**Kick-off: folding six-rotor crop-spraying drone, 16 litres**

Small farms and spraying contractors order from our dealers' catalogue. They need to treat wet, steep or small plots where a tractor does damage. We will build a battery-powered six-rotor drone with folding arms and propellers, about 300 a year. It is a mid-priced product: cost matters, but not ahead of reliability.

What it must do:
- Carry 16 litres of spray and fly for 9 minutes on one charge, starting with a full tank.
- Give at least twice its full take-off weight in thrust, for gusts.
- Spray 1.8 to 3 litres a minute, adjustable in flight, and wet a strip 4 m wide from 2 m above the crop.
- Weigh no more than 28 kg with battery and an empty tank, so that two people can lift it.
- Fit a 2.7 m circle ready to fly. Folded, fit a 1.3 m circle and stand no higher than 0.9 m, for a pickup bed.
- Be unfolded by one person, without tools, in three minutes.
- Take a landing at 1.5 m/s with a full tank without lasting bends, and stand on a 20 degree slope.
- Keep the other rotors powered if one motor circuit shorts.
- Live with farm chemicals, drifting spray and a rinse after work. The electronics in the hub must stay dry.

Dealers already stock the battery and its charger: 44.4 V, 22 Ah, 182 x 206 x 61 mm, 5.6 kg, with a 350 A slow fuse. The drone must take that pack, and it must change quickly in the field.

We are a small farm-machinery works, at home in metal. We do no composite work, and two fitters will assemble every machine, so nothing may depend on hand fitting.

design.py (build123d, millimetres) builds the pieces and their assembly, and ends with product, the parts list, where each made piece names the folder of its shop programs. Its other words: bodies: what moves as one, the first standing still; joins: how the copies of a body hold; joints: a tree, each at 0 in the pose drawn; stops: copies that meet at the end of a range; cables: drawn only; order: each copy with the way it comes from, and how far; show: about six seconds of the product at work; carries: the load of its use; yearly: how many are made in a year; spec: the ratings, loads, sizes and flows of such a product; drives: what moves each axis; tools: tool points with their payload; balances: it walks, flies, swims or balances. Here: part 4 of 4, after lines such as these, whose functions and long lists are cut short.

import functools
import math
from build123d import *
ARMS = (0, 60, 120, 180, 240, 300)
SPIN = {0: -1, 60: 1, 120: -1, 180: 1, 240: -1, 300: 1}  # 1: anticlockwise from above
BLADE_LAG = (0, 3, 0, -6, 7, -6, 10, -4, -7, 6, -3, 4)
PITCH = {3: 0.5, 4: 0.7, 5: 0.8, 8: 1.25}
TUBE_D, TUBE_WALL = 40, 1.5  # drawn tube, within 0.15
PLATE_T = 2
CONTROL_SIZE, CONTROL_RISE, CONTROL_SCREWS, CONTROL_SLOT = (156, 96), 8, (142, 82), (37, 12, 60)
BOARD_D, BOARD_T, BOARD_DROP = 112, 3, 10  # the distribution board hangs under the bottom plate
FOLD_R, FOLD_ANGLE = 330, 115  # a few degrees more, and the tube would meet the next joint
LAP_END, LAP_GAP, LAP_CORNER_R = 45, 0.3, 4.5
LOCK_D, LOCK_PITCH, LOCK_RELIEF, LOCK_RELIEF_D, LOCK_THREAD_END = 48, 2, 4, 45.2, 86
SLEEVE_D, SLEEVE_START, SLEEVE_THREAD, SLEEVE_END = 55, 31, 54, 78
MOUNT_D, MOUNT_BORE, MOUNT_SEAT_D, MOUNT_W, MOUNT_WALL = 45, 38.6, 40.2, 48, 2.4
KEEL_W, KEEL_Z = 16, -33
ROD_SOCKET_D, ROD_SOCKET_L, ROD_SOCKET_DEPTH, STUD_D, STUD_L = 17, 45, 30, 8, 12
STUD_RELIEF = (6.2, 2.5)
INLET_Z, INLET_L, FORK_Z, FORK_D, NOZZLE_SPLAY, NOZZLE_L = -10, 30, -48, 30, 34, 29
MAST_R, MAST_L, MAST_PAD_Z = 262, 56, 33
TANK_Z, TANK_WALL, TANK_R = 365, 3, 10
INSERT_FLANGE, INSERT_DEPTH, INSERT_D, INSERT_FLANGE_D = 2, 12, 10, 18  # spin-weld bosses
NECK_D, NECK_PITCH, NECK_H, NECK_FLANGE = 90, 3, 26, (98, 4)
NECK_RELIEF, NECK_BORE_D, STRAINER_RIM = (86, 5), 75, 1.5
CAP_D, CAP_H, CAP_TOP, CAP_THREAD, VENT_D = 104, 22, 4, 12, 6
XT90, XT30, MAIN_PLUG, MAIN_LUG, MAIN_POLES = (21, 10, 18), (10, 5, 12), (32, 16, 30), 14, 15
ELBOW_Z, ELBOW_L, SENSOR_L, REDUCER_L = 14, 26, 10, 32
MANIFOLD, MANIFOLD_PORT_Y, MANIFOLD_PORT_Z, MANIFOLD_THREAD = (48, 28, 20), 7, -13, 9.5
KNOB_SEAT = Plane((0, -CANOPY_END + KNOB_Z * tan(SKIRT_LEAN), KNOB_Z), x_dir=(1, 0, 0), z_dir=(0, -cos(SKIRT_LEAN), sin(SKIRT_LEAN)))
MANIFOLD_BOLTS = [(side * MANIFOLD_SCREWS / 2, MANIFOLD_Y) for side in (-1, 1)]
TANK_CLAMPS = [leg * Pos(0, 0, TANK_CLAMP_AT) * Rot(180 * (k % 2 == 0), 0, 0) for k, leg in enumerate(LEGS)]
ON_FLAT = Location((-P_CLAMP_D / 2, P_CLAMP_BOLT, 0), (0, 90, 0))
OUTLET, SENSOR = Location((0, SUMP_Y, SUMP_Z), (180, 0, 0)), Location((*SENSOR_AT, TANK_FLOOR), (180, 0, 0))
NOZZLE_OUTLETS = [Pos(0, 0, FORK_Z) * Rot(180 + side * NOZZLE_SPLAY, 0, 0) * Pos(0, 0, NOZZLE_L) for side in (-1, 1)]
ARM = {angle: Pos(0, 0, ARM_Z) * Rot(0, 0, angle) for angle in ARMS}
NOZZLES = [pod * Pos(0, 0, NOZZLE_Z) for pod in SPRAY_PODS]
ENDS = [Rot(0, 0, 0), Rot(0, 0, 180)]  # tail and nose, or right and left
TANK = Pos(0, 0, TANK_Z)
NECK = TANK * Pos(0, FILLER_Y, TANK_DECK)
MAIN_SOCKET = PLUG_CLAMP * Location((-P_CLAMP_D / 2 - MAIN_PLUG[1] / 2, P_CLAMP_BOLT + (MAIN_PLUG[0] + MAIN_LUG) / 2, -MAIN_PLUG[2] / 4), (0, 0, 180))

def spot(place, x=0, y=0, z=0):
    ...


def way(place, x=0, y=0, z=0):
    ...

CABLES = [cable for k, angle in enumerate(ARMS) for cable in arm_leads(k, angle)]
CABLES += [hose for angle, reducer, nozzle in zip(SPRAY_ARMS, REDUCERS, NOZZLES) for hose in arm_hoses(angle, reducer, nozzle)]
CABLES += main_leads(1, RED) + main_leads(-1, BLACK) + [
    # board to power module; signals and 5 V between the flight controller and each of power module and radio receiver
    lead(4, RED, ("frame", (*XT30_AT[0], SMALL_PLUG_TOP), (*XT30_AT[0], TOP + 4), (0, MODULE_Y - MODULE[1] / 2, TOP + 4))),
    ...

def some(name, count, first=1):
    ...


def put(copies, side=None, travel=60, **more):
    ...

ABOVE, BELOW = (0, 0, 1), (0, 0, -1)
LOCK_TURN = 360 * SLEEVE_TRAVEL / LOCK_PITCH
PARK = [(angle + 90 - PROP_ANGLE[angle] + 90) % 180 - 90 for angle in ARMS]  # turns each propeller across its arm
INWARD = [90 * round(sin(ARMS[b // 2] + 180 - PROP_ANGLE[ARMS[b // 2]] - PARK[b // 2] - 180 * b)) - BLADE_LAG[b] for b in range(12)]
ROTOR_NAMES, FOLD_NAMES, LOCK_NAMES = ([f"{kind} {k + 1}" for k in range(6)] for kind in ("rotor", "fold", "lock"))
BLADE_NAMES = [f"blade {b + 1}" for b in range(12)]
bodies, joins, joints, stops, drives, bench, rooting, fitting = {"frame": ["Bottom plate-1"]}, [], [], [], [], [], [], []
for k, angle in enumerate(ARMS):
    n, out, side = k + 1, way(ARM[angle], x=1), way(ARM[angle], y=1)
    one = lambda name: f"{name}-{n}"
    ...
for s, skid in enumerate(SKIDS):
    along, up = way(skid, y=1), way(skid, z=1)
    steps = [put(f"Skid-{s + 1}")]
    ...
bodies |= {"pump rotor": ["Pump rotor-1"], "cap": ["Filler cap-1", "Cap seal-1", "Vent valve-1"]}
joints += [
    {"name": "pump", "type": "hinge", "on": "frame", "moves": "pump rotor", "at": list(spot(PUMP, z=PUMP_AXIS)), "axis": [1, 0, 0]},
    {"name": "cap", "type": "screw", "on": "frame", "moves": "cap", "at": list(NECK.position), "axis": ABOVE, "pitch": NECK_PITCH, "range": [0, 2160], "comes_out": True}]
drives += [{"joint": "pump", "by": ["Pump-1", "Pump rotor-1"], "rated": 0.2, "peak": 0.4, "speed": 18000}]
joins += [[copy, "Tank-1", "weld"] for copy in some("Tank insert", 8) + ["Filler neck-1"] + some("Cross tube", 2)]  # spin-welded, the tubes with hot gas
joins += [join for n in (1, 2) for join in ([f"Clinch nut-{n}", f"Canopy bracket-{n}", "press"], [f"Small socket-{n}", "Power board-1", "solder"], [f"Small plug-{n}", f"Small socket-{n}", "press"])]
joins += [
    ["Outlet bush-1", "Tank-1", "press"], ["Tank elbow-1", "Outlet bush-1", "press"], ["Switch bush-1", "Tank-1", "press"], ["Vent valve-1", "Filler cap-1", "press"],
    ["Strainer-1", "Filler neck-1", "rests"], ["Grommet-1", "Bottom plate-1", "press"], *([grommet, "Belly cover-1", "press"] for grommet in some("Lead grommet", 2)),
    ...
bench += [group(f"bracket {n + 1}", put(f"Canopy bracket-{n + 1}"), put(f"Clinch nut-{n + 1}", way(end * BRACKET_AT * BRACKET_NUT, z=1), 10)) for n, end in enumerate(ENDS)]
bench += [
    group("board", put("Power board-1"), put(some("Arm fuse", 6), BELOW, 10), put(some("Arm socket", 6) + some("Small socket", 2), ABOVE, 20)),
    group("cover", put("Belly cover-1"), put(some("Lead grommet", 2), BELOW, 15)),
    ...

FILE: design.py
# Screws in tapped metal get medium threadlocker; those through ASA or PC, which it cracks, have a nylon patch. The lock sleeves' cones and threads are greased, and seat with 1.5 N m.
# The upper bearing's seat is wetted with medium retaining compound, which sets once the shaft has placed the ring; 60 K then move it 0.013, within the bearings' end play of 0.1.
# The gear bolts are shear pins: their lock nuts are only nipped up. A pivot nut is tightened until the arm takes 6 N at its motor to swing.
# Each bell is spun with its shaft and magnets, and balanced to G 6.3 with putty in the recess above the magnets.
# Each blade's bush and washers get PTFE grease, so that spin pulls the blade straight against their friction.
# Blades are weighed and paired to 0.1 g, and each propeller is balanced on a mandrel in its pilot by scraping the heavier blade's underside.
# A motor comes with its sleeve and plug on its leads: the plug drops through the deck, and a finger seats it from the mount's open end.
# The speed controller is bedded in heat-conducting silicone, which peels. Unplugged at the board, a pod comes off with its harness.
order = bench + [
    put("Bottom plate-1"), put(some("Leg seat", 4), BELOW, 20), put(some("Seat screw", 16), ABOVE, 20), put(some("Seat nut", 16), BELOW, 10),
    put("@bracket 1", ABOVE, 20), put("@bracket 2", ABOVE, 20), put(some("Bracket screw", 4), ABOVE, 40), put(some("Bracket nut", 4), BELOW, 15), put("Grommet-1", ABOVE, 15),
    put(["Rim seal-1", "Cover seal-1"], BELOW, 70), put(some("Aerial", 2), BELOW, 20), put(some("Aerial nut", 2), ABOVE, 15),
    put(some("Board standoff", 3), BELOW, 15), put(some("Board screw", 3), ABOVE, 15), put("@board", BELOW, 30), put("@cover", BELOW, 30), put(some("Cover screw", 3), BELOW, 25),
    put("Manifold-1", BELOW, 20), put(some("Manifold screw", 2), ABOVE, 15), put("Status lamp-1", BELOW, 15),
    put(some("Root clamp", 12), ABOVE, 30), put(some("Plate screw", 24), BELOW, 15), put(some("Root dowel", 6), ABOVE, 30), *rooting,
    put("@top", ABOVE, 20), put(some("Plate screw", 24, 25), ABOVE, 15),
    *fitting, put("@tank", BELOW, 320), *(put(f"Leg clamp screw-{n + 1}", way(at * ON_FLAT, z=1), 30) for n, at in enumerate(TANK_CLAMPS)),
    *(put(f"Tube bung-{k + 1}", path=[list(way(ARM[angle], x=-32)), [0, 0, 70]]) for k, angle in enumerate(ARMS)),
    put("Main reducer-1", (0, -1, 0), 30), *(put(tie, in_place="tied") for tie in some("Cable tie", 2)), put("Strainer-1", ABOVE, 80), put("@cap", ABOVE, 30),
    put(some("Arm plug", 6) + some("Small plug", 2), ABOVE, 70), put("Control plate-1", ABOVE, 20), put(some("Control screw", 4, 5), ABOVE, 15),
    put("Controller pad-1", ABOVE, 10), put(["Flight controller-1", "Power module-1", "Radio receiver-1"], ABOVE, 30), put("Rod socket-5", ABOVE, 20), put("Mast tube-1", ABOVE, 40), put(["Puck foot-1", "Satellite puck-1"], ABOVE, 20),
    put("Canopy-1", ABOVE, 180), *(put(f"Canopy knob-{n + 1}", way(end * KNOB_SEAT.location, z=1), 20) for n, end in enumerate(ENDS)),
    *(put(f"@propeller {n}", ABOVE, 30) for n in range(1, 7)), put(some("Propeller screw", 24), ABOVE, 35),
    put("Battery-1", path=[[0, 0, 36], [0, -300, 0]]), put("Battery strap-1", in_place="wound"), put("Main plug-1", way(MAIN_SOCKET, z=1), 20)]


# ======== Parts list


def made(folder, material, finish, **more):
    return {"folder": folder, "material": material, "finish": finish, **more}


def bought(name, material, finish, grams, *threads, **more):
    return {"bought": name, "material": material, "finish": finish, "grams": grams, **({"threads": list(threads)} if threads else {}), **more}


def thread(male, d, start, end, pitch=None):
    return {"male": male, "d": d, "pitch": pitch or PITCH[d], "from": list(start), "to": list(end)}


def standard(name):
    return {"bought": name, "finish": "stainless steel"}


ALUMINIUM, EXTRUDED, STRONG, NYLON = "aluminium 6061-T6", "aluminium 6063-T6", "aluminium 7075-T6", "PA6-GF30"
DARK, BRIGHT, JET = "#17181a anodised", "aluminium", "black plastic"
MOTOR_KIT = "frameless outrunner motor 86 x 16, 36 slots, 42 poles, 120 KV, 3500 W"
PUMP_UNIT = "brushless pump motor 48 V 60 W with diaphragm head, 4 bar bypass and driver, 5 l/min, 3.5 bar, IP67"
NOZZLE_UNIT = "twin nozzle head with drip valve, 6 mm push-in inlet, two 80-01 flat fan tips with 100-mesh screens"
SWITCH_UNIT = "float switch with barbed 12 mm stem and FKM bush for a 16 mm hole"
PUCK_UNIT = "satellite receiver and compass 5 V, 56 mm puck with mast socket"

pieces = {
    "Bottom plate": made("bottom_plate", ALUMINIUM, DARK),
    "Top plate": made("top_plate", ALUMINIUM, DARK),
    "Control plate": made("control_plate", ALUMINIUM, DARK),
    "Root clamp": made("root_clamp", ALUMINIUM, DARK),
    "Root cap": made("root_cap", ALUMINIUM, DARK),
    "Rim seal": made("rim_seal", "foam", "black rubber"),
    "Arm seal": made("arm_seal", "foam", "black rubber"),
    "Cover seal": made("cover_seal", "foam", "black rubber"),
    "Canopy": made("canopy", "ASA", "#f0242e plastic"),
    "Canopy bracket": made("canopy_bracket", "aluminium 5052-H32", DARK),
    "Power board": made("power_board", "FR4", "green"),
    "Belly cover": made("belly_cover", "ASA", JET),
    "Root tube": made("root_tube", ALUMINIUM, DARK),
    "Outer tube": made("outer_tube", ALUMINIUM, DARK),
    "Inner hinge": made("inner_hinge", ALUMINIUM, DARK),
    "Outer hinge": made("outer_hinge", ALUMINIUM, DARK, threads=[thread(True, LOCK_D, (LAP_END + LOCK_RELIEF, 0, 0), (LOCK_THREAD_END, 0, 0), LOCK_PITCH)]),
    "Lock sleeve": made("lock_sleeve", ALUMINIUM, DARK, threads=[thread(False, LOCK_D, (SLEEVE_THREAD, 0, 0), (SLEEVE_END, 0, 0), LOCK_PITCH)]),
    "Socket collar": made("socket_collar", ALUMINIUM, DARK),
    "Thrust bush": made("thrust_bush", "stainless steel 303", "stainless steel"),
    "Hose clip": made("hose_clip", "PA6", JET),
    "Motor mount": made("motor_mount", EXTRUDED, BRIGHT, threads=[thread(False, STUD_D, (0, 0, KEEL_Z), (0, 0, -MOUNT_BORE / 2))]),
    "Mount hood": made("mount_hood", "ASA", "#d9dde2 plastic"),
    "Lamp cover": made("lamp_cover", "PC", "#e2e3df plastic"),
    "Motor base": made("motor_base", ALUMINIUM, BRIGHT),
    "Bell cap": made("bell_cap", ALUMINIUM, BRIGHT),
    "Rotor ring": made("rotor_ring", "structural steel S355", "black paint"),
    "Motor shaft": made("motor_shaft", "stainless steel 420", "stainless steel"),
    "Shaft spacer": made("shaft_spacer", "stainless steel 303", "stainless steel"),
    "Propeller hub": made("propeller_hub", ALUMINIUM, BRIGHT),
    "Propeller clamp": made("propeller_clamp", STRONG, BRIGHT),
    "Blade bush": made("blade_bush", ALUMINIUM, DARK),
    "Blade": made("blade", NYLON, "#3b424d plastic"),
    "Clockwise blade": made("clockwise_blade", NYLON, "#3b424d plastic"),
    "Rod socket": made("rod_socket", ALUMINIUM, DARK, threads=[thread(True, STUD_D, (0, 0, STUD_RELIEF[1]), (0, 0, STUD_L))]),
    "Drop rod": made("drop_rod", ALUMINIUM, DARK),
    "Mast tube": made("mast_tube", ALUMINIUM, DARK),
    "Mast clamp": made("mast_clamp", ALUMINIUM, DARK, threads=[thread(False, STUD_D, (0, 0, MAST_PAD_Z), (0, 0, TUBE_D / 2))]),
    "Leg": made("leg", STRONG, DARK),
    "Skid": made("skid", STRONG, DARK),
    "Skid sleeve": made("skid_sleeve", "foam", "#2e3133 rubber"),
    "Leg seat": made("leg_seat", NYLON, JET),
    "Skid tee": made("skid_tee", NYLON, JET),
    "Leg clamp": made("leg_clamp", EXTRUDED, DARK),
    "Tank": made("tank", "HDPE", "#f1f1ee plastic"),
    "Cross bar": made("cross_bar", ALUMINIUM, DARK),
    "Cross tube": made("cross_tube", "HDPE", "#f1f1ee plastic"),
    "Filler neck": made("filler_neck", "HDPE", "#f1f1ee plastic", threads=[thread(True, NECK_D, (0, 0, NECK_FLANGE[1] + NECK_RELIEF[1]), (0, 0, NECK_H), NECK_PITCH)]),
    "Filler cap": made("filler_cap", "HDPE", "#f1f1ee plastic", threads=[thread(False, NECK_D, (0, 0, 0), (0, 0, CAP_THREAD), NECK_PITCH)]),
    "Battery tray": made("battery_tray", "aluminium 5052-H32", BRIGHT),
    **{name: standard(size) for name, size in {
        "Clamp bolt": "ISO4762 M4x25", "Plate screw": "ISO7380 M4x10", "Root dowel": "ISO2338 4x6", "Bracket screw": "ISO4762 M4x10", "Board screw": "ISO7380 M3x6", "Cover screw": "ISO7380 M3x16", "Control screw": "ISO7380 M3x5",
        "Pivot washer": "ISO7089 M6", "Pivot nut": "ISO7040 M5", "Collar screw": "ISO4762 M4x16", "Peg screw": "ISO7380 M4x8", "Pod screw": "ISO7380 M4x6",
        "Blade screw": "ISO7380 M6x30", "Blade nut": "ISO7040 M6", "Pinch screw": "ISO4762 M4x16", "Hood screw": "ISO4762 M3x35", "Lamp screw": "ISO7380 M3x8",
        "Motor screw": "ISO4762 M4x10", "Propeller screw": "ISO7380 M3x35", "Nozzle screw": "ISO7380 M3x25", "Clip screw": "ISO7380 M3x10", "Seat screw": "ISO7380 M4x12", "Gear bolt": "ISO7380 M4x35",
        "Leg clamp screw": "ISO7380 M5x20", "Tray screw": "ISO7380 M4x8", "Pump screw": "ISO4762 M4x10", "Manifold screw": "ISO7380 M4x10", "Clinch nut": "CLINCH M5",
        **dict.fromkeys(("Bracket nut", "Seat nut", "Gear nut"), "ISO10511 M4"), **dict.fromkeys(("Clip nut", "Nozzle nut"), "ISO10511 M3"),
        **dict.fromkeys(("Lower bearing outer ring", "Lower bearing inner ring"), "BEARING 6001"), **dict.fromkeys(("Upper bearing outer ring", "Upper bearing inner ring"), "BEARING 6901")}.items()},
    "Pivot bolt": bought("shoulder screw 6 x 35, M5, ISO 7379, stainless A2-70", "stainless steel 304", "stainless steel", 11.5, thread(True, 5, (0, 0, -2.4), (0, 0, -9.5))),
    "Fold washer": bought("friction washer 6.2 x 12.5 x 1, cotton phenolic", "phenolic laminate", "#4a3524 plastic", 0.13),
    "Fold spring": bought("disc spring DIN 2093 A, 12.5 x 6.2 x 0.7, 660 N, stainless", "stainless spring steel 301", "stainless steel", 0.5, flexible=True),
    "Blade washer": bought("plastic washer M10, 10.5 x 28 x 1, nylon", "PA6", JET, 0.6),
    "Eye washer": bought("plastic washer 3/4 inch, 19.3 x 28 x 1, nylon", "PA6", JET, 0.4),
    "Disc spring": bought("disc spring DIN 2093 C, 20 x 10.2 x 0.5, 254 N, stainless", "stainless spring steel 301", "stainless steel", 0.9, flexible=True),
    "Shaft circlip": bought("shaft circlip DIN 471 12 x 1, groove 11.5 x 1.1", "spring steel", "blackened spring steel", 0.5, flexible=True),
    "Bore circlip": bought("bore circlip DIN 472 28 x 1.2, groove 29.4 x 1.3", "spring steel", "blackened spring steel", 1.8, flexible=True),
    **{name: bought(f"hexagon standoff M3 x {length}, female-female, 5.5 across flats, brass", "brass", "brass", 0.18 * length, thread(False, 3, (0, 0, 0), (0, 0, length / 2)), thread(False, 3, (0, 0, length), (0, 0, length / 2)))
       for name, length in (("Board standoff", BOARD_DROP), ("Control standoff", CONTROL_RISE))},
    "Tank insert": bought("spin-weld boss, HDPE, with a blind knurled stainless insert M4", "HDPE", "#f1f1ee plastic", 3, thread(False, 4, (0, 0, INSERT_FLANGE), (0, 0, INSERT_FLANGE - INSERT_DEPTH))),
    "Canopy knob": bought("star knob 25, M5x10 stud with nylon locking patch, DIN 6336", "PA6-GF30", JET, 8, thread(True, 5, (0, 0, 0), (0, 0, -10))),
    "Grommet": bought("sealing grommet for a 16 mm hole, 2 mm panel, for a 5 and a 4 mm cable", "rubber EPDM", "black rubber", 1.8, flexible=True),
    "Lead grommet": bought("sealing grommet for a 14 mm hole, 2 mm panel, for a 9.5 mm cable", "rubber EPDM", "black rubber", 1.1, flexible=True),
    "Tube bung": bought("slit sealing bung for tube 40 x 1.5, for a 12 mm cable", "rubber EPDM", "black rubber", 4.5),
    "Phase sleeve": bought("three-wire sealing plug, silicone, for a 17 mm hole and 4.2 mm leads", "silicone", "black rubber", 3.5),
    "Phase plug": bought("keyed three-pole motor plug, round, 4 mm contacts, 90 A, 120 A peak", "PA6", "yellow plastic", 6),
    "Controller pad": bought("self-adhesive vibration damping pad 40 x 60 x 3, gel foam", "foam", "grey rubber", 3),
    "Aerial": bought("dipole aerial 2.4 GHz, 110 mm, on a sealed SMA bulkhead socket", "TPE", JET, 9, thread(True, 6.35, (0, 0, 0), (0, 0, PLATE_T + 7), 0.706)),
    "Aerial nut": bought("SMA bulkhead nut 1/4-36, 8 across flats", "brass", "nickel", 0.5, thread(False, 6.35, (0, 0, 0), (0, 0, 2), 0.706)),
    "Cable tie": bought("cable tie 3.6 x 200, nylon, 180 N", "PA6", JET, 0.7, flexible=True),
    "Skid plug": bought("ribbed end plug for round tube 20 x 1.5", "polyethylene", JET, 1.5, flexible=True),
    "Stator": bought(MOTOR_KIT, "electrical steel", "steel", 175),
    "Winding": bought(MOTOR_KIT, "copper", "copper", 85),
    "Magnet ring": bought(MOTOR_KIT, "NdFeB", "nickel", 70),
    "Speed controller": bought("potted brushless speed controller 80 A, 100 A peak, 12S, field-oriented, reporting its current, with keyed motor socket and position lamp", "aluminium", DARK, 75),
    "Arm fuse": bought("surface-mount board fuse 90 A, 75 V DC", "FR4", "white plastic", 2),
    "Arm socket": bought("XT90 board socket, 90 A, 120 A peak", "PA6", "yellow plastic", 7),
    "Arm plug": bought("XT90 plug, 90 A, 120 A peak", "PA6", "yellow plastic", 7),
    "Small socket": bought("XT30 board socket, 15 A", "PA6", "yellow plastic", 1),
    "Small plug": bought("XT30 plug, 15 A", "PA6", "yellow plastic", 1),
    "Main socket": bought("anti-spark panel socket, two poles, 350 A, 500 A peak", "PA6", "#e08a28 plastic", 45, thread(False, 5, (MAIN_PLUG[1] / 2, (MAIN_PLUG[0] + MAIN_LUG) / 2, MAIN_PLUG[2] / 4), (-MAIN_PLUG[1] / 2, (MAIN_PLUG[0] + MAIN_LUG) / 2, MAIN_PLUG[2] / 4))),
    "Main plug": bought("anti-spark plug, two poles, 350 A, 500 A peak", "PA6", "#e08a28 plastic", 38),
    "Flight controller": bought("agricultural flight controller 5 V 3 W with inertial unit and barometer", "aluminium", DARK, 70),
    "Power module": bought("power module, 12S in, 5 V 3 A out, with fuse and voltage sensing", "aluminium", DARK, 40),
    "Radio receiver": bought("radio receiver 2.4 GHz 5 V with two coaxial sockets for outside aerials", "ABS", JET, 18),
    "Status lamp": bought("status lamp module, three-colour LED 5 V", "PC", "#303236 plastic", 6),
    "Satellite puck": bought(PUCK_UNIT, "ASA", "white plastic", 30),
    "Puck foot": bought(PUCK_UNIT, "aluminium", DARK, 18),
    "Battery": bought("lithium polymer battery pack 12S 44.4 V 22 Ah 25C with 350 A slow fuse (500 A for a minute), protection board and thermistor", "PVC", "#e3e4e6 plastic", 5600),
    "Battery pad": bought("self-adhesive anti-slip strip 14 x 190 x 2", "rubber EPDM", "#d9dadc rubber", 6),
    "Battery strap": bought("hook-and-loop battery strap 25 x 600", "fabric", "black fabric", 18),
    "Pump": bought(PUMP_UNIT, "PA6-GF30", JET, 320),
    "Pump rotor": bought(PUMP_UNIT, "steel", "steel", 70),
    "Flow meter": bought("turbine flow meter 0.3 to 6 l/min, 5 V, 12 mm stem and push-in port", "acetal (POM)", JET, 30),
    "Level switch": bought(SWITCH_UNIT, "PP", "white plastic", 10),
    "Switch bush": bought(SWITCH_UNIT, "rubber FKM", "black rubber", 2),
    "Outlet bush": bought("top-hat grommet, FKM, for a 16 mm hole, 3 mm wall and 12 mm stem", "rubber FKM", "black rubber", 2),
    "Vent valve": bought("push-in duckbill valve, FKM, for a 6 mm hole, 4 mm wall, opens at 5 mbar", "rubber FKM", "black rubber", 0.5),
    "Tank elbow": bought("tank outlet elbow with 50-mesh screen, barbed 12 mm stem and push-in port for 12 mm tube", "PP", JET, 12),
    "Strainer": bought("filler strainer basket 80 mm, stainless mesh", "stainless steel 316", "stainless steel", 25),
    "Cap seal": bought("cap liner ring 75 x 90.6 x 2.4, closed-cell polyethylene foam", "foam", "white rubber", 1),
    "Manifold": bought("push-in manifold, 8 mm tube, one inlet and four outlets", "PBT", JET, 28, *(thread(False, 4, (x, 0, 0), (x, 0, -MANIFOLD_THREAD)) for x, y in MANIFOLD_BOLTS)),
    "Main reducer": bought("push-in reducer 12 to 8 mm", "PBT", JET, 12),
    "Hose reducer": bought("push-in reducer 8 to 6 mm", "PBT", JET, 6),
    "Nozzle body": bought(NOZZLE_UNIT, "acetal (POM)", JET, 42),
    "Nozzle cap": bought(NOZZLE_UNIT, "acetal (POM)", "#ee3a26 plastic", 6),
    "Nozzle tip": bought(NOZZLE_UNIT, "stainless steel 316", "stainless steel", 5),
}

STRAIGHT = {name: -lag for name, lag in zip(BLADE_NAMES, BLADE_LAG)}
spin_to = lambda turns: {name: PARK[k] + 360 * turns * SPIN[ARMS[k]] for k, name in enumerate(ROTOR_NAMES)}
product = {
    "name": "Six-rotor crop spraying drone, 16 litres",
    "yearly": 300,
    "pieces": pieces,
    "bodies": bodies,
    "joins": joins,
    "joints": joints,
    "stops": stops,
    "drives": drives,
    "tools": [{"on": "Tank-1", "at": [0, 0, TANK_Z], "payload_kg": 16}],
    "carries": [{"on": ["Tank-1"], "newtons": 160}],
    "balances": True,
    # 44.4 V rail: battery (550 A; 350 A slow fuse), 4 AWG pair, main plug (350 A, 500 A peak) on the right rear leg, 4 AWG pair, power board (240 A, 485 A peak).
    #   105 A in hover with a full tank, 190 A in a 1.5 g climb; all six at their peak of 80 A draw 480 A, which warms the leads and the board's planes by 26 K in ten seconds.
    #   The main plug is the stop: pulling it cuts every drive. In flight the pilot disarms by radio.
    # Each rotor: board, 90 A fuse, XT90, 10 AWG pair, speed controller (80 A), keyed plug, three phase leads, winding; no brake or encoder.
    #   A short in one arm opens that arm's fuse, and the other five rotors run on.
    #   Its signal lead, which brings the current back to the flight controller, shares the pair's PUR jacket. The position lamp is part of the speed controller.
    # Pump: board, XT30, two-core lead (2.5 A) down the left rear leg; its command, the flow meter and the level switch share the loom beside it.
    # 5 V rail, 3 A: board, XT30, power module, flight controller, which feeds the radio receiver, satellite puck, status lamp and sensors.
    #   The receiver's two aerials hang under the hub, clear of its plates.
    # Liquid: sump, screen, 12 mm hose, flow meter, pump, reducer, 8 mm hose, manifold, four arm hoses, reducers, 6 mm hoses, nozzle heads.
    #   Eight 01 tips pass 1.5 l/min at 0.7 bar and 3.4 at 3.5 bar; the pump has the 5 l/min that 015 tips in the same caps would take,
    #   and its bypass returns the rest, or all of it if the tips clog, at 4 bar.
    "cables": CABLES,
    "order": order,
    "show": [
        {"move": {**spin_to(4), **STRAIGHT, "pump": 1440}, "seconds": 3, "steady": True},
        {"move": {**dict(zip(BLADE_NAMES, INWARD)), **dict.fromkeys(LOCK_NAMES, LOCK_TURN)}, "seconds": 0.8},
        {"move": dict.fromkeys(FOLD_NAMES, FOLD_ANGLE), "seconds": 1.2},
        {"move": dict.fromkeys(FOLD_NAMES, 0), "seconds": 1.2},
        {"move": {**STRAIGHT, **dict.fromkeys(LOCK_NAMES, 0)}, "seconds": 0.8},
        {"move": {**spin_to(6), "pump": 2160}, "seconds": 1.5, "steady": True}],
    "spec": {
        "grams": 25000,
        "volts": 44.4, "watts": 4650, "run_hours": 0.15,
        "loads": [{"on": "Bell cap-1", "newtons": 165, "way": ABOVE}],  # a rotor's full thrust
        "flows": [
            {"of": "water", "bar": 0, "in": list(spot(NECK, z=-70)), "out": list(spot(TANK * OUTLET, ELBOW_L - 14, 0, ELBOW_Z)), "bore": 8},
            {"of": "water", "bar": 3.5, "in": list(spot(NOZZLES[0], 14 - INLET_L, 0, INLET_Z)), "out": list(spot(NOZZLES[0] * NOZZLE_OUTLETS[0], z=8)), "bore": 3.5}]},
}
